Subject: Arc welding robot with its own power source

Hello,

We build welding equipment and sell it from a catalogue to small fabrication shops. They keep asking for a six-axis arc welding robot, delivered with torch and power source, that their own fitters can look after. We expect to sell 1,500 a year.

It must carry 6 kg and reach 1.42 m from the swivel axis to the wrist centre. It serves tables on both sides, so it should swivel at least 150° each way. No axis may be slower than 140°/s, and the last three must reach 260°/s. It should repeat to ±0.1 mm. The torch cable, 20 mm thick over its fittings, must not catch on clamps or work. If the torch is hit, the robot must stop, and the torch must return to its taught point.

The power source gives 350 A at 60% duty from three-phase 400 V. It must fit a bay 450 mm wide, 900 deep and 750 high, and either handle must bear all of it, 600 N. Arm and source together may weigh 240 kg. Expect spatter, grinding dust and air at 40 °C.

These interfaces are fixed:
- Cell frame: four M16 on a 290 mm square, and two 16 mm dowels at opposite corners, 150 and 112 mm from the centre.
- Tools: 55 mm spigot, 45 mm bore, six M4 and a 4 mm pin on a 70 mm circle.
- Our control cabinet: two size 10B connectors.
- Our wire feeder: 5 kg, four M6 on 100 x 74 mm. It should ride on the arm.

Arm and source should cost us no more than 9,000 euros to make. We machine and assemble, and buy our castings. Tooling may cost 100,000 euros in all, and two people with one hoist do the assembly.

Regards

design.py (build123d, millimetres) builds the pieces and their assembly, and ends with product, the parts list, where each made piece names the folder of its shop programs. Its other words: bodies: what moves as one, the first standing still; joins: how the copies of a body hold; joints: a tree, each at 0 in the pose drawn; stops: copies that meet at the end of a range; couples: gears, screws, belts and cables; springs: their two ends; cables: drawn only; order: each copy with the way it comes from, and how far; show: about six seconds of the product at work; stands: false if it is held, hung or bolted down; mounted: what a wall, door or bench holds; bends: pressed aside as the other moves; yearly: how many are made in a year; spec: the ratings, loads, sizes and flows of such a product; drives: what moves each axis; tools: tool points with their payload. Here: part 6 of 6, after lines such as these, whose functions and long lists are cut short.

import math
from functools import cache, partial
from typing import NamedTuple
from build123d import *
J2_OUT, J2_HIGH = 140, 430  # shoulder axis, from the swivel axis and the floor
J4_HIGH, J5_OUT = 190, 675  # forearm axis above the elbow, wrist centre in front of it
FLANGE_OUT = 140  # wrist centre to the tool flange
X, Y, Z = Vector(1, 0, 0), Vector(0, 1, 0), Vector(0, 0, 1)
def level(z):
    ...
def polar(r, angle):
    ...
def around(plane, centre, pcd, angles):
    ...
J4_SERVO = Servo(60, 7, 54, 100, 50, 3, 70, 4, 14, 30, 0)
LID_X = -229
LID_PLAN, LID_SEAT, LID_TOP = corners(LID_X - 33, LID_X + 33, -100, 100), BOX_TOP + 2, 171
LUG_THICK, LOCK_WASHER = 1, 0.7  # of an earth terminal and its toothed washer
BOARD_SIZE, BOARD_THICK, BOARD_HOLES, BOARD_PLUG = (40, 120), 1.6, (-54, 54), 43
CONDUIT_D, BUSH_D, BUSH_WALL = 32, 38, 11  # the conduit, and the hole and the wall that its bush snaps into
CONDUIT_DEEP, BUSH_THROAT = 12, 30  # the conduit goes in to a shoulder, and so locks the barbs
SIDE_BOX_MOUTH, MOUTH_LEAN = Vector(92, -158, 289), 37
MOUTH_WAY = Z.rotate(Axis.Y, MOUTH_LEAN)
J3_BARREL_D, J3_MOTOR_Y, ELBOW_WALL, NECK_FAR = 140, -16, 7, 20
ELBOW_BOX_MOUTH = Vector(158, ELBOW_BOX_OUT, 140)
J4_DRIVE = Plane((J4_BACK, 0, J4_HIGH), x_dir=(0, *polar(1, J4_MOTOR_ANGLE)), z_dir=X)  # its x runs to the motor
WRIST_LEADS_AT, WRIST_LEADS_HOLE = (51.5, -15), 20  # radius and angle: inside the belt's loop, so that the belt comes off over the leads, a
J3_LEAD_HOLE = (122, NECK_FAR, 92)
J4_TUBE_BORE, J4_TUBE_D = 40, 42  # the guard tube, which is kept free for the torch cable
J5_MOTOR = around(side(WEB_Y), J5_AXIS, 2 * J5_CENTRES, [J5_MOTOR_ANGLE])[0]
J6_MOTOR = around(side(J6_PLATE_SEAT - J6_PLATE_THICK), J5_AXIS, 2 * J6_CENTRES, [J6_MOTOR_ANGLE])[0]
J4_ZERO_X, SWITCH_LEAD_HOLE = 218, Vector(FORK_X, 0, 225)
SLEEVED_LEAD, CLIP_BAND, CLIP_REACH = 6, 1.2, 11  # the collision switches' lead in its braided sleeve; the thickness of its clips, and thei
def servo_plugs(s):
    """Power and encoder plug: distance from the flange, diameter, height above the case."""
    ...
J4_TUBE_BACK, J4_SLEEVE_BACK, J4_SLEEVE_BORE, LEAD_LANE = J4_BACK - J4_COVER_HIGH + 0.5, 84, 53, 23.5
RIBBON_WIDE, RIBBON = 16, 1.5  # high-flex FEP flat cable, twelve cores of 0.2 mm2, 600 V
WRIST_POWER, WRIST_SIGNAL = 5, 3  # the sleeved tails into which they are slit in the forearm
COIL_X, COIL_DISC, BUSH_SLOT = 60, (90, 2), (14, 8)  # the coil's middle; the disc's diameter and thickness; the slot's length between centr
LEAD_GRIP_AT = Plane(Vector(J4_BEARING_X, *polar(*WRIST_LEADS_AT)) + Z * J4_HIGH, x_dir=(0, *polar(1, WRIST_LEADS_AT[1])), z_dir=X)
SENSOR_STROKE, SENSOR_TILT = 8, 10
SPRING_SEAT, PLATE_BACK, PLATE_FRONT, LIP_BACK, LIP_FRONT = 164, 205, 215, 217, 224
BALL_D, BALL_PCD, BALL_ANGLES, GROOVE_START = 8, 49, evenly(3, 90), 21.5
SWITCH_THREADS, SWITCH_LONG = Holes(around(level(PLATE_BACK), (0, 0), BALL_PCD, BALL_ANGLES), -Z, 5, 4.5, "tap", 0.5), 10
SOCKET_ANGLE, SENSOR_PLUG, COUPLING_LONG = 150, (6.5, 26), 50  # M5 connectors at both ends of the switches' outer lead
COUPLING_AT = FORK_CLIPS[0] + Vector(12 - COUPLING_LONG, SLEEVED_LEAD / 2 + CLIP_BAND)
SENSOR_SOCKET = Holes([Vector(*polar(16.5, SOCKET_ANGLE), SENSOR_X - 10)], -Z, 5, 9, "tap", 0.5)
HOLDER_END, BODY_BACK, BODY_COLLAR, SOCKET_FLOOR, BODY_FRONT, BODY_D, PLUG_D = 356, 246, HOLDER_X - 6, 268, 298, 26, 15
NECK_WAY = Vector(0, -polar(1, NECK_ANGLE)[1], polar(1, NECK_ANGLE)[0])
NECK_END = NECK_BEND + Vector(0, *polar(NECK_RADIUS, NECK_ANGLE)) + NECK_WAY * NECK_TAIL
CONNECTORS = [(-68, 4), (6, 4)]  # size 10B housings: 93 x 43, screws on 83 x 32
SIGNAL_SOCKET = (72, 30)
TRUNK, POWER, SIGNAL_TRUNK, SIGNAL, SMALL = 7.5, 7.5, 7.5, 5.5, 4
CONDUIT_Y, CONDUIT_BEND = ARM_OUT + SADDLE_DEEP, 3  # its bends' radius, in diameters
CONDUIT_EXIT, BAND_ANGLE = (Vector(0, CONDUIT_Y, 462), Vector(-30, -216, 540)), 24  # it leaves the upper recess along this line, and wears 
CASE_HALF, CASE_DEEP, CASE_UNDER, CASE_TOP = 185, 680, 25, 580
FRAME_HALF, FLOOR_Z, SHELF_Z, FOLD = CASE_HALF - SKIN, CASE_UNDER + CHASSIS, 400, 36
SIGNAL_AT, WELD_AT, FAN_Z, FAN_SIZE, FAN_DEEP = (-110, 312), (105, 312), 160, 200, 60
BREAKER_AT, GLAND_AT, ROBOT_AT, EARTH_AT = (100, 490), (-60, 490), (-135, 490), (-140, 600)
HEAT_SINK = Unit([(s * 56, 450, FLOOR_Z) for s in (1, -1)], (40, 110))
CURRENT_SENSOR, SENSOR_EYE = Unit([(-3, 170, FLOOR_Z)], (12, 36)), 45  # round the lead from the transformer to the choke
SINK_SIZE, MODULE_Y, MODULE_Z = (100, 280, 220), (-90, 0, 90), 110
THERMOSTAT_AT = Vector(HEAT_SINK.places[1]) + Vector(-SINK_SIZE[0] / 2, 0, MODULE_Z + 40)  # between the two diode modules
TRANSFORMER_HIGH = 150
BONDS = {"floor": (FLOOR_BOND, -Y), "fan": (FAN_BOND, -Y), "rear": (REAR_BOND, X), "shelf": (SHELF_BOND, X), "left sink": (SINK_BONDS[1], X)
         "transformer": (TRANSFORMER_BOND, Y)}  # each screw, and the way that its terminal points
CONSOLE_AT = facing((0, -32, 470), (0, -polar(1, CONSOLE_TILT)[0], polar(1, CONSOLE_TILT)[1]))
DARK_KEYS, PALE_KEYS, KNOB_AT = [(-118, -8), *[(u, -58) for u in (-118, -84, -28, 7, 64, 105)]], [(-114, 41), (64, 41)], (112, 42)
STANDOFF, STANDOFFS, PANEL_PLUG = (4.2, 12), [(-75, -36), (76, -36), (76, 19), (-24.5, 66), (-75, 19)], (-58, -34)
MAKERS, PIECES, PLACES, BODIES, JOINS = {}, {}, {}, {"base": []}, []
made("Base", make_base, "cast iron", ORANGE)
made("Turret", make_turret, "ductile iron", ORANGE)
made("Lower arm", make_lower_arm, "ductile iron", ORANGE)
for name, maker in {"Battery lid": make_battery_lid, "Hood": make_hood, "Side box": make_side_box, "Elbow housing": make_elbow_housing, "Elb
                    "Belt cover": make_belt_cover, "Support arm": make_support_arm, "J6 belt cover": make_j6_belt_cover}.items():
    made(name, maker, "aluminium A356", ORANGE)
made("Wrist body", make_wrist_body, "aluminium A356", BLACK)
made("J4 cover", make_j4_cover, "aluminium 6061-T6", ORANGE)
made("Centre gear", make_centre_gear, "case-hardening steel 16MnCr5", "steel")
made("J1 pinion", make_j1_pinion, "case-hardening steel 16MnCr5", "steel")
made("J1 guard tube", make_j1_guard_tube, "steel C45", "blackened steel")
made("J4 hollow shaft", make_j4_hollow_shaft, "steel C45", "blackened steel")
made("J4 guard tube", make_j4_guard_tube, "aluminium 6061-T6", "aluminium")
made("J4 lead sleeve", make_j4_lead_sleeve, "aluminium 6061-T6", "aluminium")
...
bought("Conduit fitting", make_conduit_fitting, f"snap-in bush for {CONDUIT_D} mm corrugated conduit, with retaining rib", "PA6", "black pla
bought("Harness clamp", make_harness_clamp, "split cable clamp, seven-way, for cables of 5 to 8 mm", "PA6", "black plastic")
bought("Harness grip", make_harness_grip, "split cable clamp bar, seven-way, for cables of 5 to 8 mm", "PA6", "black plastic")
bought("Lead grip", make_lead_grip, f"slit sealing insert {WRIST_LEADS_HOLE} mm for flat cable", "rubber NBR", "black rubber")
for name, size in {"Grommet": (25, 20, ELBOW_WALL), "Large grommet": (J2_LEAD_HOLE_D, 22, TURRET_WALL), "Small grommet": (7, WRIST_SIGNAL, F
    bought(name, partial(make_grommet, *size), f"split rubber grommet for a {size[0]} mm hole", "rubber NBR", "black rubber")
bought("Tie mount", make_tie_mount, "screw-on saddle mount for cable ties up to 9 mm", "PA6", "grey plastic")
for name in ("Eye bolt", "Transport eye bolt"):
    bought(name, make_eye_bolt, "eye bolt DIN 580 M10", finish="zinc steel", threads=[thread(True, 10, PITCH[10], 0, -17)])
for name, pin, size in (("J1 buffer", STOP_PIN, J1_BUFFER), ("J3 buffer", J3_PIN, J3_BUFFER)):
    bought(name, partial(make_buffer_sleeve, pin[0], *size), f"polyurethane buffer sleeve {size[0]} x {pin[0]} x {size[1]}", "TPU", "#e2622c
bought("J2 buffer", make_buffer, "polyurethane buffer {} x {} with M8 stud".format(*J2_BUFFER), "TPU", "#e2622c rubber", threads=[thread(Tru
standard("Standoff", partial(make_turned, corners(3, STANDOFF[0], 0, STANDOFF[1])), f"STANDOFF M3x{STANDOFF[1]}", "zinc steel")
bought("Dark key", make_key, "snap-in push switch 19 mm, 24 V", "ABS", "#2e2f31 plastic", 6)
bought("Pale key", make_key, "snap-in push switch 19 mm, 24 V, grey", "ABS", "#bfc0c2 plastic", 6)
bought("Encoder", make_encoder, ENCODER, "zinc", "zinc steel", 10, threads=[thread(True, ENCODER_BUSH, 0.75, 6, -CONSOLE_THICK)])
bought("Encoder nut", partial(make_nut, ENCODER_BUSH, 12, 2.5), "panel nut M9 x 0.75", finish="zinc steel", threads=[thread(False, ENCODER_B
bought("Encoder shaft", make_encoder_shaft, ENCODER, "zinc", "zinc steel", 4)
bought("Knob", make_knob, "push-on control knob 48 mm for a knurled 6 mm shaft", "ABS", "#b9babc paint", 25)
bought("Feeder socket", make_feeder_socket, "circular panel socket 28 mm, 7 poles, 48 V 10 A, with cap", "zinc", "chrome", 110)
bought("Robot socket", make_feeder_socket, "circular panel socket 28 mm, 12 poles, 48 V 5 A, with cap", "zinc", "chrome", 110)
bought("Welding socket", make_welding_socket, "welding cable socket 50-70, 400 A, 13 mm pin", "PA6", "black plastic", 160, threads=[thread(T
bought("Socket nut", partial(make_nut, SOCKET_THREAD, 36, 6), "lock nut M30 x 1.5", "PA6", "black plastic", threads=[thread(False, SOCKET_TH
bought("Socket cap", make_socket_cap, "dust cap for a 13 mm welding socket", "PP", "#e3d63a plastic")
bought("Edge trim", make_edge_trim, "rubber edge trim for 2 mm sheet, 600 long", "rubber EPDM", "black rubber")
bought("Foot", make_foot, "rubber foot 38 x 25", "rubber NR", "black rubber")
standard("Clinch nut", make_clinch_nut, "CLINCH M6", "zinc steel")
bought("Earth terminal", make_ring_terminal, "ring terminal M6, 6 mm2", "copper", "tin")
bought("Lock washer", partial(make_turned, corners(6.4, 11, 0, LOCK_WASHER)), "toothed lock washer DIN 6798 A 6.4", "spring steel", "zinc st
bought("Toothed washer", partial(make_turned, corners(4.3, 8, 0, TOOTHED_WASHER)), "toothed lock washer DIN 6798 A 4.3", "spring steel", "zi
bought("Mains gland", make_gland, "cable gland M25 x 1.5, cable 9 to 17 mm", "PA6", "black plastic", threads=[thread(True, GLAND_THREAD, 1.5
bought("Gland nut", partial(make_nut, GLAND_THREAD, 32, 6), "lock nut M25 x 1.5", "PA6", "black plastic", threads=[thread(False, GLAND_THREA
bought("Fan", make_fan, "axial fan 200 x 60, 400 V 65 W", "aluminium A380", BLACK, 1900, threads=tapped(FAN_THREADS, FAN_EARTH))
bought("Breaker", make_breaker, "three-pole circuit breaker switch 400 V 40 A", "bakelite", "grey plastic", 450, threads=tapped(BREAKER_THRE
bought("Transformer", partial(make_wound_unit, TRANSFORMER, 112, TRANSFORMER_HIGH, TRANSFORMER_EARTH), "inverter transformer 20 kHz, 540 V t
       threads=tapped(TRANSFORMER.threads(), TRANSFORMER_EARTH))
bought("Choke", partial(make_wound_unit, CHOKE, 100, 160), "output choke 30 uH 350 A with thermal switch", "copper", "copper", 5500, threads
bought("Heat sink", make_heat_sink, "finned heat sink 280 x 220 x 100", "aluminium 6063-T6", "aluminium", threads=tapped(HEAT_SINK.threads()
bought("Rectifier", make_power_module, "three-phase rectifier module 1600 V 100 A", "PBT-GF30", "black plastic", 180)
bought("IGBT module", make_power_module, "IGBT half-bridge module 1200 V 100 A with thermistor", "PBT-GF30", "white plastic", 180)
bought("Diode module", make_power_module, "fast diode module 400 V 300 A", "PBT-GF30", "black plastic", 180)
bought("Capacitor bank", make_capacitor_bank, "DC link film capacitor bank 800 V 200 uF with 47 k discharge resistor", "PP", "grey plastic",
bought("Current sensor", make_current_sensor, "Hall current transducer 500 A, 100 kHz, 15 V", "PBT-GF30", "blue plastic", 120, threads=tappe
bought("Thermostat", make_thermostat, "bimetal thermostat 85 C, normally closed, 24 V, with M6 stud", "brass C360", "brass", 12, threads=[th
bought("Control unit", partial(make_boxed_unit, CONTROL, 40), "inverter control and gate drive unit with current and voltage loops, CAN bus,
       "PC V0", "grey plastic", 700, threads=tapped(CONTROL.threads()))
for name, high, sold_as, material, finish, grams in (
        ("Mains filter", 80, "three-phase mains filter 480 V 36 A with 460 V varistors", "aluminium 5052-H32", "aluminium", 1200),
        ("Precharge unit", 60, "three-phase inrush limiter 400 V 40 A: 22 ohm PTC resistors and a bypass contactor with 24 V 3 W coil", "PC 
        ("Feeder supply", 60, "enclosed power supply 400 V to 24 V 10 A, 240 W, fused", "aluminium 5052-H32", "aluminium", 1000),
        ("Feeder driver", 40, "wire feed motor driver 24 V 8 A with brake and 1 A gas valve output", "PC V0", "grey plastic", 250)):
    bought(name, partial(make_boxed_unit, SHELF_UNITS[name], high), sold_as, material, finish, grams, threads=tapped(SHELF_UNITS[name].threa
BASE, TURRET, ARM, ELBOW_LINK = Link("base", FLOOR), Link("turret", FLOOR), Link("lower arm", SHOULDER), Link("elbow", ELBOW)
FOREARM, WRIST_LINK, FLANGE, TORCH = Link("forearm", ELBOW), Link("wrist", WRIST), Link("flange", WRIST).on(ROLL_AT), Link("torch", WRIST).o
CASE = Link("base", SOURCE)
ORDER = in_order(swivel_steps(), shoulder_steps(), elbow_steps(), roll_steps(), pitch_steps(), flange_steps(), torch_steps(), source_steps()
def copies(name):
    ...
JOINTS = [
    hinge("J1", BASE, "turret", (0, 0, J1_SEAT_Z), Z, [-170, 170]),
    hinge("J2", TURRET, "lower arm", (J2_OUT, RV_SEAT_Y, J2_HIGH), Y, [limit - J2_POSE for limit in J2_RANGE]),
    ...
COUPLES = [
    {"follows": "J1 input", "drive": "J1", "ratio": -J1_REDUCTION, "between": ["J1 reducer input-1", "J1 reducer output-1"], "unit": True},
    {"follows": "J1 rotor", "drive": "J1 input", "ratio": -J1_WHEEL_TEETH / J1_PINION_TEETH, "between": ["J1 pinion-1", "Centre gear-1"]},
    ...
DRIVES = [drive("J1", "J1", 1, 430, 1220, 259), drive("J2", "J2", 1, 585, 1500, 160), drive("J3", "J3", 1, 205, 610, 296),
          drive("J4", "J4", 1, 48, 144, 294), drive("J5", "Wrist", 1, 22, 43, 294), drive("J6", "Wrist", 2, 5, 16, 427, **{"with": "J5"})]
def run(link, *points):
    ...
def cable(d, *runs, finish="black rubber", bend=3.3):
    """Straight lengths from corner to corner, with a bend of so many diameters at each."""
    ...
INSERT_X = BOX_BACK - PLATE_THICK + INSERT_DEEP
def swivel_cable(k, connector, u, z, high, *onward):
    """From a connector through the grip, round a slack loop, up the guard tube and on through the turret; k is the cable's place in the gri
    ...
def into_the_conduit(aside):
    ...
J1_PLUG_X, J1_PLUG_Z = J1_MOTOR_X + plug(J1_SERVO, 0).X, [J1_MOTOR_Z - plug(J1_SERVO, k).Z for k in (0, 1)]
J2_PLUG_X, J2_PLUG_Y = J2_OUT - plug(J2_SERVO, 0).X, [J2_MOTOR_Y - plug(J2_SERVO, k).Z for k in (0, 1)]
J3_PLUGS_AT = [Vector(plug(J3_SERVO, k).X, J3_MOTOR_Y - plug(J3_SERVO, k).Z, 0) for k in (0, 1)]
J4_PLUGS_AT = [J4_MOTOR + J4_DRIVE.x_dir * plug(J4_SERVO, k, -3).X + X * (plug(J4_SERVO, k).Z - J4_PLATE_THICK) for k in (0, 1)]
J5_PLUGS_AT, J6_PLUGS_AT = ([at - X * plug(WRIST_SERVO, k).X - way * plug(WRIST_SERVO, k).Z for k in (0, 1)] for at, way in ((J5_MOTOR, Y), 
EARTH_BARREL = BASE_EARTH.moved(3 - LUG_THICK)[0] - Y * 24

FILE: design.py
HARNESS = [
    swivel_cable(0, 0, -12, 48, 250, (-2, -166, 246), *into_the_conduit(-8)),  # J4 to J6 motors
    swivel_cable(1, 0, -4, 56, 250, (8, -158, 246), *into_the_conduit(0)),  # J3 motor
    swivel_cable(2, 0, 4, 64, 226, (J1_PLUG_X - 8, 0, 274), (J1_PLUG_X - 8, 0, J1_PLUG_Z[0] - 14)),  # J1 motor
    swivel_cable(3, 0, 12, 72, 243, (13, 101, 243), (13, 101, 310), (J2_PLUG_X + 8, J2_PLUG_Y[0], 380), (J2_PLUG_X + 8, J2_PLUG_Y[0], J2_HIGH - 14)),  # J2 motor
    swivel_cable(4, 1, -8, 56, 232, (5, 108, 226), (5, 108, 310), (J2_PLUG_X + 8, J2_PLUG_Y[1], 380), (J2_PLUG_X + 8, J2_PLUG_Y[1], J2_HIGH - 11)),  # J2 encoder
    swivel_cable(5, 1, 1, 68, 216, (-18, -34, 268), (J1_PLUG_X - 8, -34, J1_PLUG_Z[1]), (J1_PLUG_X - 8, -11, J1_PLUG_Z[1])),  # J1 encoder
    swivel_cable(6, 1, 11, 80, 243, (-18, -90, 228), (10, -150, 226), *into_the_conduit(8)),  # J3 to J6 encoders, collision switches
    # The conduit's loops are as long as J2 and J3 need where they draw its ends furthest apart. The cables run on inside it, and have plugs in the two boxes
    cable(CONDUIT_D, run(TURRET, SIDE_BOX_MOUTH - MOUTH_WAY * CONDUIT_DEEP, SIDE_BOX_MOUTH + MOUTH_WAY * 13), run(ARM, (-13, -162, -74), (0, -148, 53), (0, CONDUIT_Y + 4.5, 103), (0, CONDUIT_Y, 146), *CONDUIT_EXIT),
          run(ELBOW_LINK, (80, -222, 72), ELBOW_BOX_MOUTH - Y * 92, ELBOW_BOX_MOUTH + Y * CONDUIT_DEEP), finish="#4a4b4d rubber", bend=CONDUIT_BEND),
    cable(SMALL, run(BASE, (LID_X, BOARD_PLUG, LID_SEAT - 4), (LID_X, BOARD_PLUG, 96), (INSERT_X, CONNECTORS[1][0], 96))),
    cable(SMALL, run(BASE, (INSERT_X - 6, SIGNAL_SOCKET[0], 43), (-215, SIGNAL_SOCKET[0], 43), (-215, CONNECTORS[1][0] + 12, 46), (INSERT_X, CONNECTORS[1][0] + 12, 46))),
    cable(SMALL, run(BASE, (INSERT_X, CONNECTORS[0][0] + 8, 96), (-226, CONNECTORS[0][0] + 8, 96), EARTH_BARREL + Vector(-16, -80, 0), EARTH_BARREL - Y * 40, EARTH_BARREL), finish="green rubber"),
]


def through_the_neck(u, v):
    x, _, z = J3_LEAD_HOLE
    return [ELBOW_BOX_MOUTH + Vector(u, CONDUIT_DEEP, v - 7), ELBOW_BOX_MOUTH + Vector(u, 30, v - 7), (146 + u, -46, 124 + v), (x + u, -14, z + v), (x + u, NECK_FAR + 14, z + v)]


def about_j4(x, r, angle):
    return Vector(x, *polar(r, angle)) + Z * J4_HIGH


COIL_OUT, COIL_IN, COIL_TURNS, COIL_CORNERS = 46, 25, 3.6, 72  # of the inner flat cable
SLIT_AT = [about_j4(243, LEAD_LANE, angle) for angle in (108, 63)]  # where the signal and the power cable part into their tails

def flat_cable(k):
    """Under the hollow shaft, back through the grip, folded into the clock spring, and folded forward through the bush and the sleeve; 0 carries the signals, 1 motors and brakes."""
    out, (r, start) = k * RIBBON, WRIST_LEADS_AT
    lane, grip, mouth = 140, LEAD_GRIP_AT.from_local_coords((out - RIBBON / 2, 0)), ELBOW_BOX_MOUTH + Z * (8 - out)
    under = [about_j4(lane, r + out - RIBBON / 2, a) for a in (-140, -110, -80, -50)]
    coil = [about_j4(COIL_X, COIL_OUT + out + (COIL_IN - COIL_OUT) * t, start - 360 * COIL_TURNS * t) for t in (n / COIL_CORNERS for n in range(1, COIL_CORNERS + 1))]
    return cable(RIBBON, run(ELBOW_LINK, mouth + Y * CONDUIT_DEEP, mouth + Y * 22, (lane + 2, -72, 160 - 1.5 * out), *under, grip + X * (lane - grip.X), grip - X * 5, *(about_j4(x, COIL_OUT + 1 + out, start) for x in (84, COIL_X)), *coil),
                 run(FOREARM, *(about_j4(x, (J4_TUBE_D + RIBBON) / 2 + out, 90) for x in (COIL_X, 110)), SLIT_AT[k] - X * 20, SLIT_AT[k]))


def tail(k, angle, rise):
    """From a flat cable to where it rises into the motor bay."""
    return run(FOREARM, SLIT_AT[k], about_j4(rise, LEAD_LANE, angle))


def in_the_sensor(r, z, angle=SOCKET_ANGLE):
    return Vector(*polar(r, angle), z)


def between_switches(a):
    """One core, round the spring; the last is the way back to the lead."""
    return run(TORCH, *around(level(PLATE_BACK - SWITCH_LONG + 1.5), (0, 0), BALL_PCD + 1, range(round(a) + 6, round(a) + 120, 27)))


def to_the_j4_motor(k, u, drop):
    """Under the belt's bay, and along the motor's far side into its angled plug."""
    below, beside = J4_PLUGS_AT[k] - J4_DRIVE.y_dir * drop, J4_PLUGS_AT[k] - J4_DRIVE.y_dir * servo_plugs(J4_SERVO)[k][1] / 2
    return run(ELBOW_LINK, *through_the_neck(u, 4)[:-1], Vector(J3_LEAD_HOLE[0] + u, below.Y + 6, below.Z - 4), below, beside)


HARNESS += [
    cable(SIGNAL, run(ELBOW_LINK, *through_the_neck(-4, -4)[:-1], (118, J3_PLUGS_AT[0].Y, 88), (90, J3_PLUGS_AT[0].Y, 0), J3_PLUGS_AT[0])),
    cable(SMALL, run(ELBOW_LINK, *through_the_neck(4, -4)[:-1], (126, J3_PLUGS_AT[1].Y, 88), (90, J3_PLUGS_AT[1].Y, 0), J3_PLUGS_AT[1])),
    cable(SIGNAL, to_the_j4_motor(0, -4, 34)),
    cable(SMALL, to_the_j4_motor(1, 4, 42)),
    flat_cable(0),
    flat_cable(1),
    cable(WRIST_POWER, tail(1, 72, 261), run(FOREARM, (275, J5_PLUGS_AT[0].Y, J5_MOTOR.Z), J5_PLUGS_AT[0]), bend=3.1),
    cable(WRIST_SIGNAL, tail(0, 90, 261), run(FOREARM, (259, 0, 240), (278, J5_PLUGS_AT[1].Y, J5_MOTOR.Z), J5_PLUGS_AT[1])),
    cable(WRIST_POWER, tail(1, 54, 263), run(FOREARM, (273, 14, 231), (302, 40, J6_MOTOR.Z), J6_PLUGS_AT[0] + Vector(-0.6, 37, 0), J6_PLUGS_AT[0] + Vector(-0.6, 6, 0)), bend=3.1),
    cable(WRIST_SIGNAL, tail(0, 108, 267), run(FOREARM, (272, -11, 229), (290, -26, 224), (304, -24, 215), (351, J6_PLUGS_AT[1].Y, 215), (351, J6_PLUGS_AT[1].Y, J6_MOTOR.Z), J6_PLUGS_AT[1])),
    cable(WRIST_SIGNAL, tail(0, 126, 261), run(FOREARM, (264, -15, 229), (282, -36, 222), (300, -34, 208), (412, -32, 208), SWITCH_LEAD_HOLE - X * 19, SWITCH_LEAD_HOLE + X * 12, COUPLING_AT - X * 14, COUPLING_AT)),
    # The sleeved lead has slack in the wrist, so that the sensor draws forward until its plug can be unscrewed
    cable(SLEEVED_LEAD, run(FOREARM, COUPLING_AT + X * COUPLING_LONG, (598, COUPLING_AT.Y, COUPLING_AT.Z), (606, -30, 176), (632, -13, 176)), run(WRIST_LINK, (-4, -13, 0)),
          run(FLANGE, in_the_sensor(14, 50), *(SENSOR_SOCKET.points[0] - Z * (SENSOR_PLUG[1] + back) for back in (25, 3))), finish="grey rubber"),
    cable(2, run(FLANGE, *(SENSOR_SOCKET.points[0] + Z * up for up in (5, 8.5)), in_the_sensor(22, SPRING_SEAT - 1), in_the_sensor(22, SPRING_SEAT + 6), in_the_sensor(25, 177, 125)),
          run(TORCH, (*polar(BALL_PCD / 2, BALL_ANGLES[0]), 184), (*polar(BALL_PCD / 2, BALL_ANGLES[0]), PLATE_BACK - SWITCH_LONG))),
    *[cable(2, between_switches(a)) for a in BALL_ANGLES],
]


def lead(d, *points, finish="black rubber"):
    return cable(d, run(CASE, *points), finish=finish)


def behind_console(at, out=0, aside=0):
    return CONSOLE_AT.from_local_coords((at[0] + aside, at[1], -12 - out))


def to_the_control_unit(y, *points):
    """A sense lead, up through the shelf's left window."""
    return lead(3, *points, (-150, y, 350), (-150, y, 412), (-100, y, 412), finish="grey rubber")


def bond(a, b, *between):
    """An earth lead from one terminal's barrel to another's."""
    ends = [[s.moved(3 - LUG_THICK)[0] + way * out for out in (24, 46)] for s, way in (BONDS[a], BONDS[b])]
    return lead(SMALL, *ends[0], *between, *ends[1][::-1], finish="green rubber")


KEY_CHAIN = [PALE_KEYS[0], *DARK_KEYS, KNOB_AT, PALE_KEYS[1]]
TERMINAL_X, TERMINAL_Z = HEAT_SINK.places[0][0] + SINK_SIZE[0] / 2 + 30, FLOOR_Z + MODULE_Z
BRIDGE_Y = [HEAT_SINK.places[0][1] + v for v in MODULE_Y]
INVERTER = [
    lead(16, (GLAND_AT[0], CASE_DEEP + 40, GLAND_AT[1]), (GLAND_AT[0], 600, GLAND_AT[1]), (BREAKER_AT[0] - 34, 625, GLAND_AT[1])),
    lead(SMALL, (GLAND_AT[0] - 4, CASE_DEEP - 12, GLAND_AT[1] - 6), (GLAND_AT[0] - 6, 640, GLAND_AT[1] - 12), (-80, EARTH_AT[1], SHELF_Z + 4), (EARTH_AT[0] + 24, EARTH_AT[1], SHELF_Z + 4), finish="green rubber"),
    bond("shelf", "rear"),
    bond("rear", "fan"),
    bond("fan", "floor"),
    bond("shelf", "left sink"),
    bond("left sink", "right sink"),
    bond("right sink", "transformer", (50, 290, 254)),
    lead(10, (BREAKER_AT[0], CASE_DEEP - 72, BREAKER_AT[1] + 10), (BREAKER_AT[0], 560, 528), (-110, 560, 528), (-110, 555, SHELF_Z + 80)),  # breaker to filter
    lead(10, (-75, 560, 430), (-35, 585, 430)),  # filter to precharge unit
    lead(10, (55, 600, 445), (150, 565, 445), (168, 560, 300), (172, BRIDGE_Y[2], TERMINAL_Z + 36), (TERMINAL_X, BRIDGE_Y[2], TERMINAL_Z + 23)),
    lead(8, (TERMINAL_X, BRIDGE_Y[2], TERMINAL_Z), (166, BRIDGE_Y[2] - 24, TERMINAL_Z), (155, 504, 440), (105, 504, 440)),
    lead(8, (105, 436, 440), (150, 436, 440), (166, BRIDGE_Y[1], TERMINAL_Z + 23), (TERMINAL_X, BRIDGE_Y[1], TERMINAL_Z + 23)),
    lead(6, (TERMINAL_X, BRIDGE_Y[1], TERMINAL_Z), (164, BRIDGE_Y[1], TERMINAL_Z), (164, BRIDGE_Y[0], TERMINAL_Z), (TERMINAL_X, BRIDGE_Y[0], TERMINAL_Z)),
    lead(8, (TERMINAL_X, BRIDGE_Y[0], TERMINAL_Z - 23), (166, BRIDGE_Y[0], TERMINAL_Z - 23), (160, 270, 110), (120, 214, 110)),
    lead(8, (TERMINAL_X, BRIDGE_Y[1], TERMINAL_Z - 23), (168, BRIDGE_Y[1], TERMINAL_Z - 23), (168, 400, 76), (156, 270, 76), (120, 214, 76)),
    lead(10, (50, 214, 110), (-10, 272, 110), (-160, 284, 113), (-174, 340, 113), (-TERMINAL_X, BRIDGE_Y[0], TERMINAL_Z - 23)),
    lead(10, (50, 214, 76), (-10, 272, 76), (-170, 284, 76), (-174, 480, 76), (-174, BRIDGE_Y[2], TERMINAL_Z - 23), (-TERMINAL_X, BRIDGE_Y[2], TERMINAL_Z - 23)),
    lead(10, (-TERMINAL_X, BRIDGE_Y[0], TERMINAL_Z), (-172, BRIDGE_Y[0], TERMINAL_Z), (-172, BRIDGE_Y[2], TERMINAL_Z), (-TERMINAL_X, BRIDGE_Y[2], TERMINAL_Z)),
    lead(12, (-TERMINAL_X, BRIDGE_Y[2], TERMINAL_Z + 23), (-172, 545, 180), (-140, 570, WELD_AT[1]), (WELD_AT[0], 570, WELD_AT[1]), (WELD_AT[0], CASE_DEEP - 44, WELD_AT[1])),
    lead(12, *[(x, 170, FLOOR_Z + SENSOR_EYE) for x in (28, -33)]),
    to_the_control_unit(188, (-3, 188, FLOOR_Z + SENSOR_EYE + 28), (-3, 188, 230)),
    to_the_control_unit(211, (WELD_AT[0] - 6, CASE_DEEP - 35, WELD_AT[1]), (60, CASE_DEEP - 35, 340), (-162, 400, 300), (-162, 230, 300)),
    to_the_control_unit(166, (WELD_AT[0] - 6, 11, WELD_AT[1]), (60, 14, 340), (-100, 110, 350)),
    *[to_the_control_unit(200 + u, THERMOSTAT_AT + Vector(-14, u, 0), THERMOSTAT_AT + Vector(-40, u, 0), (-150, 400 + u, 300 + u), (-150, 200 + u, 300 + u)) for u in (-4, 4)],
    to_the_control_unit(181, (85, 181, FLOOR_Z + TRANSFORMER_HIGH), (85, 181, 260)),
    to_the_control_unit(174, (-125, 174, FLOOR_Z + 160), (-125, 174, 260)),
    lead(5, (-40, 120, 425), (-40, 90, 425), behind_console(PANEL_PLUG, 50), behind_console(PANEL_PLUG, 8), finish="grey rubber"),
    lead(12, (-85, 170, FLOOR_Z + 160), (-85, 170, WELD_AT[1]), (WELD_AT[0], 110, WELD_AT[1]), (WELD_AT[0], 20, WELD_AT[1])),
    *[lead(3, (x, 120, 425), (x, 90, 425), behind_console(at, 50), behind_console(at), finish="grey rubber") for x, at in ((-80, KEY_CHAIN[0]), (40, KEY_CHAIN[-1]))],
    *[lead(2, behind_console(a, 0, 4), behind_console(a, 10, 4), behind_console(b, 10, -4), behind_console(b, 0, -4), finish="grey rubber") for a, b in zip(KEY_CHAIN, KEY_CHAIN[1:])],
    lead(6, (-140, 290, 428), (-140, 235, 428), (-140, 240, SIGNAL_AT[1]), (SIGNAL_AT[0], 60, SIGNAL_AT[1]), (SIGNAL_AT[0], -4, SIGNAL_AT[1]), finish="grey rubber"),
    lead(SMALL, (100, 230, 420), (140, 230, 420), (TERMINAL_X - 4, BRIDGE_Y[0], 420), (TERMINAL_X - 4, BRIDGE_Y[0], TERMINAL_Z + 33), finish="grey rubber"),
    lead(3, (TERMINAL_X - 10, BRIDGE_Y[0] + 17, TERMINAL_Z + 28), (TERMINAL_X - 10, BRIDGE_Y[1] - 17, TERMINAL_Z + 28), finish="grey rubber"),
    lead(SMALL, (-100, 250, 420), (-130, 250, 420), (-130, 290, 330), (-60, 650, 290), (-60, 650, FAN_Z + FAN_SIZE / 2)),
    lead(6, (-100, 425, 415), (-100, 280, 415), (-90, 260, 415)),  # filter to control unit
    lead(6, (-85, 425, 435), (-70, 385, 435)),  # filter to feeder supply
    lead(6, (-90, 335, 430), (-110, 335, 430)),  # feeder supply to driver
    lead(3, (-94, 260, 432), (-120, 290, 432), finish="grey rubber"),  # control unit to driver
    lead(3, (60, 260, 425), (60, 300, 425), (60, 330, 545), (40, 585, 545), (40, 585, SHELF_Z + 60), finish="grey rubber"),  # control unit to bypass contactor
    lead(6, (-60, 240, SHELF_Z + 40), (-60, 240, 520), (-145, 590, 520), (ROBOT_AT[0], 630, ROBOT_AT[1]), (ROBOT_AT[0], CASE_DEEP - 20, ROBOT_AT[1]), finish="grey rubber"),
]
CABLES = HARNESS + INVERTER


if __name__ == "__main__":
    assembly = Compound(children=[
        *copies("Base"),  # Base
        *copies("J1 stop pin"),  # J1 stop pin
        *copies("J1 buffer"),  # J1 buffer
        *copies("Deck O-ring"),  # Deck O-ring
        *copies("Drain O-ring"),  # Drain O-ring
        *copies("Taper plug M12"),  # Taper plug M12
        *copies("Battery lid"),  # Battery lid
        *copies("Battery board"),  # Battery board
        *copies("Cap screw M3x8"),  # Cap screw M3x8
        *copies("Cap screw M5x30"),  # Cap screw M5x30
        *copies("Turret"),  # Turret
        *copies("Guard tube seal"),  # Guard tube seal
        *copies("J1 reducer input"),  # J1 reducer input
        *copies("J1 reducer case"),  # J1 reducer case
        *copies("J1 reducer output"),  # J1 reducer output
        *copies("J1 oil seal"),  # J1 oil seal
        *copies("J1 O-ring"),  # J1 O-ring
        *copies("Centre gear"),  # Centre gear
        *copies("Cap screw M5x20"),  # Cap screw M5x20
        *copies("Cap screw M8x40"),  # Cap screw M8x40
        *copies("Cap screw M10x35"),  # Cap screw M10x35
        *copies("J1 guard tube"),  # J1 guard tube
        *copies("Taper plug M10"),  # Taper plug M10
        *copies("Harness clamp"),  # Harness clamp
        *copies("Cap screw M4x16"),  # Cap screw M4x16
        *copies("Bottom cover"),  # Bottom cover
        *copies("Button screw M4x8"),  # Button screw M4x8
        *copies("Lock washer"),  # Lock washer
        *copies("Earth terminal"),  # Earth terminal
        *copies("Cap screw M6x10"),  # Cap screw M6x10
        *copies("Harness grip"),  # Harness grip
        *copies("Cap screw M4x18"),  # Cap screw M4x18
        *copies("J1 pilot O-ring"),  # J1 pilot O-ring
        *copies("J1 motor"),  # J1 motor
        *copies("J1 motor rotor"),  # J1 motor rotor
        *copies("J1 pinion"),  # J1 pinion
        *copies("Set screw M6x8"),  # Set screw M6x8
        *copies("Cap screw M8x22"),  # Cap screw M8x22
        *copies("Large grommet"),  # Large grommet
        *copies("Connector plate"),  # Connector plate
        *copies("Signal socket"),  # Signal socket
        *copies("Signal socket nut"),  # Signal socket nut
        *copies("Button screw M5x12"),  # Button screw M5x12
        *copies("Harness connector"),  # Harness connector
        *copies("Cap screw M4x8"),  # Cap screw M4x8
        *copies("Cable bracket"),  # Cable bracket
        *copies("Button screw M5x10"),  # Button screw M5x10
        *copies("J2 reducer case"),  # J2 reducer case
        *copies("J2 reducer output"),  # J2 reducer output
        *copies("J2 oil seal"),  # J2 oil seal
        *copies("J2 O-ring"),  # J2 O-ring
        *copies("Painted cap screw M8x35"),  # Painted cap screw M8x35
        *copies("J2 pilot O-ring"),  # J2 pilot O-ring
        *copies("J2 motor"),  # J2 motor
        *copies("J2 motor rotor"),  # J2 motor rotor
        *copies("J2 reducer input"),  # J2 reducer input
        *copies("Cap screw M6x35"),  # Cap screw M6x35
        *copies("J2 buffer"),  # J2 buffer
        *copies("Transport eye bolt"),  # Transport eye bolt
        *copies("Tail bracket"),  # Tail bracket
        *copies("Painted button screw M5x10"),  # Painted button screw M5x10
        *copies("Hood"),  # Hood
        *copies("Painted cap screw M5x14"),  # Painted cap screw M5x14
        *copies("Eye bolt"),  # Eye bolt
        *copies("Side box"),  # Side box
        *copies("Cap screw M5x25"),  # Cap screw M5x25
        *copies("Conduit fitting"),  # Conduit fitting
        *copies("Lower arm"),  # Lower arm
        *copies("Painted cap screw M8x25"),  # Painted cap screw M8x25
        *copies("Painted cap screw M10x25"),  # Painted cap screw M10x25
        *copies("J3 stop pin"),  # J3 stop pin
        *copies("J3 buffer"),  # J3 buffer
        *copies("U-bolt"),  # U-bolt
        *copies("Nut M5"),  # Nut M5
        *copies("Clamp plate"),  # Clamp plate
        *copies("Saddle"),  # Saddle
        *copies("Tie mount"),  # Tie mount
        *copies("Button screw M4x6"),  # Button screw M4x6
        *copies("Button screw M4x10"),  # Button screw M4x10
        *copies("Conduit band"),  # Conduit band
        *copies("Elbow housing"),  # Elbow housing
        *copies("J3 reducer case"),  # J3 reducer case
        *copies("J3 reducer output"),  # J3 reducer output
        *copies("J3 oil seal"),  # J3 oil seal
        *copies("J3 O-ring"),  # J3 O-ring
        *copies("Painted cap screw M5x35"),  # Painted cap screw M5x35
        *copies("J3 pilot O-ring"),  # J3 pilot O-ring
        *copies("J3 motor"),  # J3 motor
        *copies("J3 motor rotor"),  # J3 motor rotor
        *copies("J3 reducer input"),  # J3 reducer input
        *copies("Cap screw M6x18"),  # Cap screw M6x18
        *copies("Taper plug M8"),  # Taper plug M8
        *copies("Painted cap screw M6x22"),  # Painted cap screw M6x22
        *copies("Painted cap screw M8x22"),  # Painted cap screw M8x22
        *copies("Grommet"),  # Grommet
        *copies("Forearm"),  # Forearm
        *copies("J4 lead sleeve"),  # J4 lead sleeve
        *copies("J4 guard tube"),  # J4 guard tube
        *copies("Set screw M4x10"),  # Set screw M4x10
        *copies("Small grommet"),  # Small grommet
        *copies("J4 reducer ring"),  # J4 reducer ring
        *copies("J4 reducer flange"),  # J4 reducer flange
        *copies("J4 reducer input"),  # J4 reducer input
        *copies("J4 hollow shaft"),  # J4 hollow shaft
        *copies("Cap screw M3x12"),  # Cap screw M3x12
        *copies("Cap screw M5x22"),  # Cap screw M5x22
        *copies("J4 bearing inner ring"),  # J4 bearing inner ring
        *copies("J4 bearing outer ring"),  # J4 bearing outer ring
        *copies("J4 pulley"),  # J4 pulley
        *copies("Set screw M4x6"),  # Set screw M4x6
        *copies("Lead bush"),  # Lead bush
        *copies("Lead grip"),  # Lead grip
        *copies("J4 motor plate"),  # J4 motor plate
        *copies("J4 motor"),  # J4 motor
        *copies("J4 motor rotor"),  # J4 motor rotor
        *copies("Cap screw M4x12"),  # Cap screw M4x12
        *copies("J4 motor pulley"),  # J4 motor pulley
        *copies("Plate seal"),  # Plate seal
        *copies("J4 belt"),  # J4 belt
        *copies("Cap screw M4x14"),  # Cap screw M4x14
        *copies("J4 cover"),  # J4 cover
        *copies("Cap screw M4x25"),  # Cap screw M4x25
        *copies("Dowel 3x8"),  # Dowel 3x8
        *copies("J4 pointer"),  # J4 pointer
        *copies("Painted button screw M4x12"),  # Painted button screw M4x12
        *copies("Elbow box"),  # Elbow box
        *copies("Air fitting"),  # Air fitting
        *copies("Port plug"),  # Port plug
        *copies("J5 reducer case"),  # J5 reducer case
        *copies("J5 reducer output"),  # J5 reducer output
        *copies("J5 reducer input"),  # J5 reducer input
        *copies("Cap screw M3x14"),  # Cap screw M3x14
        *copies("J5 pulley"),  # J5 pulley
        *copies("Wrist body"),  # Wrist body
        *copies("J6 guard tube"),  # J6 guard tube
        *copies("Grease nipple"),  # Grease nipple
        *copies("Cap screw M4x30"),  # Cap screw M4x30
        *copies("Lead coupling"),  # Lead coupling
        *copies("Lead clip"),  # Lead clip
        *copies("Wrist motor plate"),  # Wrist motor plate
        *copies("Wrist motor"),  # Wrist motor
        *copies("Wrist motor rotor"),  # Wrist motor rotor
        *copies("Cap screw M4x10"),  # Cap screw M4x10
        *copies("J5 motor pulley"),  # J5 motor pulley
        *copies("J5 belt"),  # J5 belt
        *copies("Belt cover"),  # Belt cover
        *copies("Cap screw M4x20"),  # Cap screw M4x20
        *copies("Trunnion"),  # Trunnion
        *copies("J6 gearbox case"),  # J6 gearbox case
        *copies("J6 gearbox input"),  # J6 gearbox input
        *copies("J6 gearbox output"),  # J6 gearbox output
        *copies("Cap screw M3x16"),  # Cap screw M3x16
        *copies("Pinion shim"),  # Pinion shim
        *copies("Bevel pinion"),  # Bevel pinion
        *copies("Cap screw M3x10"),  # Cap screw M3x10
        *copies("Support bearing inner ring"),  # Support bearing inner ring
        *copies("Support bearing outer ring"),  # Support bearing outer ring
        *copies("J6 motor plate"),  # J6 motor plate
        *copies("Support arm"),  # Support arm
        *copies("J6 pulley"),  # J6 pulley
        *copies("J6 belt"),  # J6 belt
        *copies("J6 belt cover"),  # J6 belt cover
        *copies("Tool flange"),  # Tool flange
        *copies("J6 bearing cap"),  # J6 bearing cap
        *copies("J6 oil seal"),  # J6 oil seal
        *copies("Cap O-ring"),  # Cap O-ring
        *copies("J6 bearing inner ring"),  # J6 bearing inner ring
        *copies("J6 bearing outer ring"),  # J6 bearing outer ring
        *copies("J6 spacer"),  # J6 spacer
        *copies("Bevel wheel"),  # Bevel wheel
        *copies("J6 rear seal"),  # J6 rear seal
        *copies("Torch adapter"),  # Torch adapter
        *copies("Diamond pin 4x10"),  # Diamond pin 4x10
        *copies("Sensor housing"),  # Sensor housing
        *copies("Sensor ball"),  # Sensor ball
        *copies("Sensor plate"),  # Sensor plate
        *copies("Collision switch"),  # Collision switch
        *copies("Sensor boot"),  # Sensor boot
        *copies("Sensor cup"),  # Sensor cup
        *copies("Sensor spring"),  # Sensor spring
        *copies("Sensor base"),  # Sensor base
        *copies("Cap screw M3x25"),  # Cap screw M3x25
        *copies("Sensor socket"),  # Sensor socket
        *copies("Sensor plug"),  # Sensor plug
        *copies("Cone screw"),  # Cone screw
        *copies("Torch body"),  # Torch body
        *copies("Key pin"),  # Key pin
        *copies("Torch holder"),  # Torch holder
        *copies("Cap screw M3x30"),  # Cap screw M3x30
        *copies("Torch neck"),  # Torch neck
        *copies("Neck plug"),  # Neck plug
        *copies("Neck O-ring"),  # Neck O-ring
        *copies("Neck jacket"),  # Neck jacket
        *copies("Neck tube"),  # Neck tube
        *copies("Liner"),  # Liner
        *copies("Set screw M6x6"),  # Set screw M6x6
        *copies("Nylon plug"),  # Nylon plug
        *copies("Tip holder"),  # Tip holder
        *copies("Nozzle insulator"),  # Nozzle insulator
        *copies("Contact tip"),  # Contact tip
        *copies("Gas nozzle"),  # Gas nozzle
        *copies("Floor tray"),  # Floor tray
        *copies("Clinch nut"),  # Clinch nut
        *copies("Foot"),  # Foot
        *copies("Cap screw M6x20"),  # Cap screw M6x20
        *copies("Transformer"),  # Transformer
        *copies("Choke"),  # Choke
        *copies("Current sensor"),  # Current sensor
        *copies("Heat sink"),  # Heat sink
        *copies("IGBT module"),  # IGBT module
        *copies("Cap screw M6x16"),  # Cap screw M6x16
        *copies("Rectifier"),  # Rectifier
        *copies("Diode module"),  # Diode module
        *copies("Thermostat"),  # Thermostat
        *copies("Front panel"),  # Front panel
        *copies("Toothed washer"),  # Toothed washer
        *copies("Tapping screw 4.2x9.5"),  # Tapping screw 4.2x9.5
        *copies("Edge trim"),  # Edge trim
        *copies("Capacitor bank"),  # Capacitor bank
        *copies("Control unit"),  # Control unit
        *copies("Mains filter"),  # Mains filter
        *copies("Precharge unit"),  # Precharge unit
        *copies("Feeder supply"),  # Feeder supply
        *copies("Feeder driver"),  # Feeder driver
        *copies("Shelf"),  # Shelf
        *copies("Fan"),  # Fan
        *copies("Robot socket"),  # Robot socket
        *copies("Tapping screw 2.9x9.5"),  # Tapping screw 2.9x9.5
        *copies("Breaker"),  # Breaker
        *copies("Mains gland"),  # Mains gland
        *copies("Gland nut"),  # Gland nut
        *copies("Welding socket"),  # Welding socket
        *copies("Socket nut"),  # Socket nut
        *copies("Rear panel"),  # Rear panel
        *copies("Right side panel"),  # Right side panel
        *copies("Left side panel"),  # Left side panel
        *copies("Case lid"),  # Case lid
        *copies("Handle"),  # Handle
        *copies("Cap screw M6x12"),  # Cap screw M6x12
        *copies("Bezel"),  # Bezel
        *copies("Feeder socket"),  # Feeder socket
        *copies("Socket cap"),  # Socket cap
        *copies("Console"),  # Console
        *copies("Standoff"),  # Standoff
        *copies("Display filter"),  # Display filter
        *copies("Panel board"),  # Panel board
        *copies("Dark key"),  # Dark key
        *copies("Pale key"),  # Pale key
        *copies("Encoder"),  # Encoder
        *copies("Encoder shaft"),  # Encoder shaft
        *copies("Encoder nut"),  # Encoder nut
        *copies("Knob"),  # Knob
        *copies("Tapping screw 4.2x13"),  # Tapping screw 4.2x13
    ])

product = {
    "name": "Six-axis arc welding robot with power source",
    "yearly": 1500,

    "pieces": PIECES,
    "bodies": BODIES,
    "joins": JOINS,
    "joints": JOINTS,
    "couples": COUPLES,
    "stops": [{"joint": "collision.slide", "at": 0, "between": ["Sensor plate-1", "Sensor ball-1"]}, {"joint": "collision.slide", "at": -SENSOR_STROKE, "between": ["Sensor cup-1", "Sensor housing-1"]}],
    "springs": [{"copy": "Sensor spring-1", "from": ["flange", FLANGE.point((0, 0, SPRING_SEAT))], "to": ["torch", TORCH.point((0, 0, PLATE_BACK))]}],
    "bends": [["Sensor boot-1", "Sensor cup-1"]],
    "drives": DRIVES,
    "tools": [{"on": "Tool flange-1", "at": FLANGE.point((0, 0, FLANGE_OUT)), "payload_kg": 6}],
    # The arm's supply, all from the cabinet: six servo drivers on a 310 V link (J1 and J2 25 A peak, J3 13 A, J4 5 A, J5 and J6 3 A), 24 V 3 A for the six brakes, 5 V 1 A for the encoders,
    # 24 V 20 mA for the three collision switches in series, which open the stop circuit that takes the torque off all drivers. Harness connector 1 carries motors and brakes
    # (three of its 10 A poles a phase for J1 and J2, two for J3), connector 2 the encoders and the switches. Two 3.6 V cells on the battery board keep the encoders' counts.
    # The power source takes 3 x 400 V 26 A and gives 350 A at 31.5 V. The mains pass breaker, filter with varistors and precharge unit to the rectifier: the link charges through
    # 44 ohm with 13 A at most, and half a second later the control unit closes the bypass. The control unit (40 W) feeds fan, keys, panel board (5 V), gates and that contactor.
    # It holds the arc by the current sensor and the sense leads of both sockets, and stops when a thermostat or thermal switch opens. The feeder supply gives 24 V 10 A to the
    # feeder driver, and this the feed motor's 5 A and the gas valve's 1 A to the feeder socket. The robot socket carries CAN, arc start, arc good and the stop that blocks the gates.
    # Its output is at the rear socket (plus) and the front one (work). Mains plug, welding leads, wire feeder and torch cable belong to the welding cell
    "cables": CABLES,
    "order": ORDER,
    "show": [
        {"move": {"J1": 35, "J2": 62, "J3": 20, "J4": 0, "J5": -16, "J6": 40}, "seconds": 1.5},
        {"move": {"J1": 35, "J2": 72, "J3": 14, "J4": -30, "J5": -22, "J6": 70}, "seconds": 0.7},
        {"move": {"J1": 75, "J2": 72, "J3": 14, "J4": 30, "J5": -22, "J6": -160}, "seconds": 2.3, "steady": True},
        {"move": {"J1": 0, "J2": 0, "J3": 0, "J4": 0, "J5": 0, "J6": 0}, "seconds": 1.5},
    ],
    "stands": False,
    "mounted": ["Base-1"],
    "spec": {
        "grams": 205000,  # 150 kg for the arm and an estimate of 55 kg for the power source
        "volts": 400,
        "loads": [{"on": f"Handle-{k}", "newtons": 600, "way": [0, 0, 1]} for k in (1, 2)],  # either handle bears the whole power source
        "flows": [{"of": "gas", "bar": 0.1, "in": TORCH.point((0, 0, BODY_BACK + 3)), "out": TORCH.point(NECK_END + NECK_WAY * 79), "bore": 1.8}],
    },
}
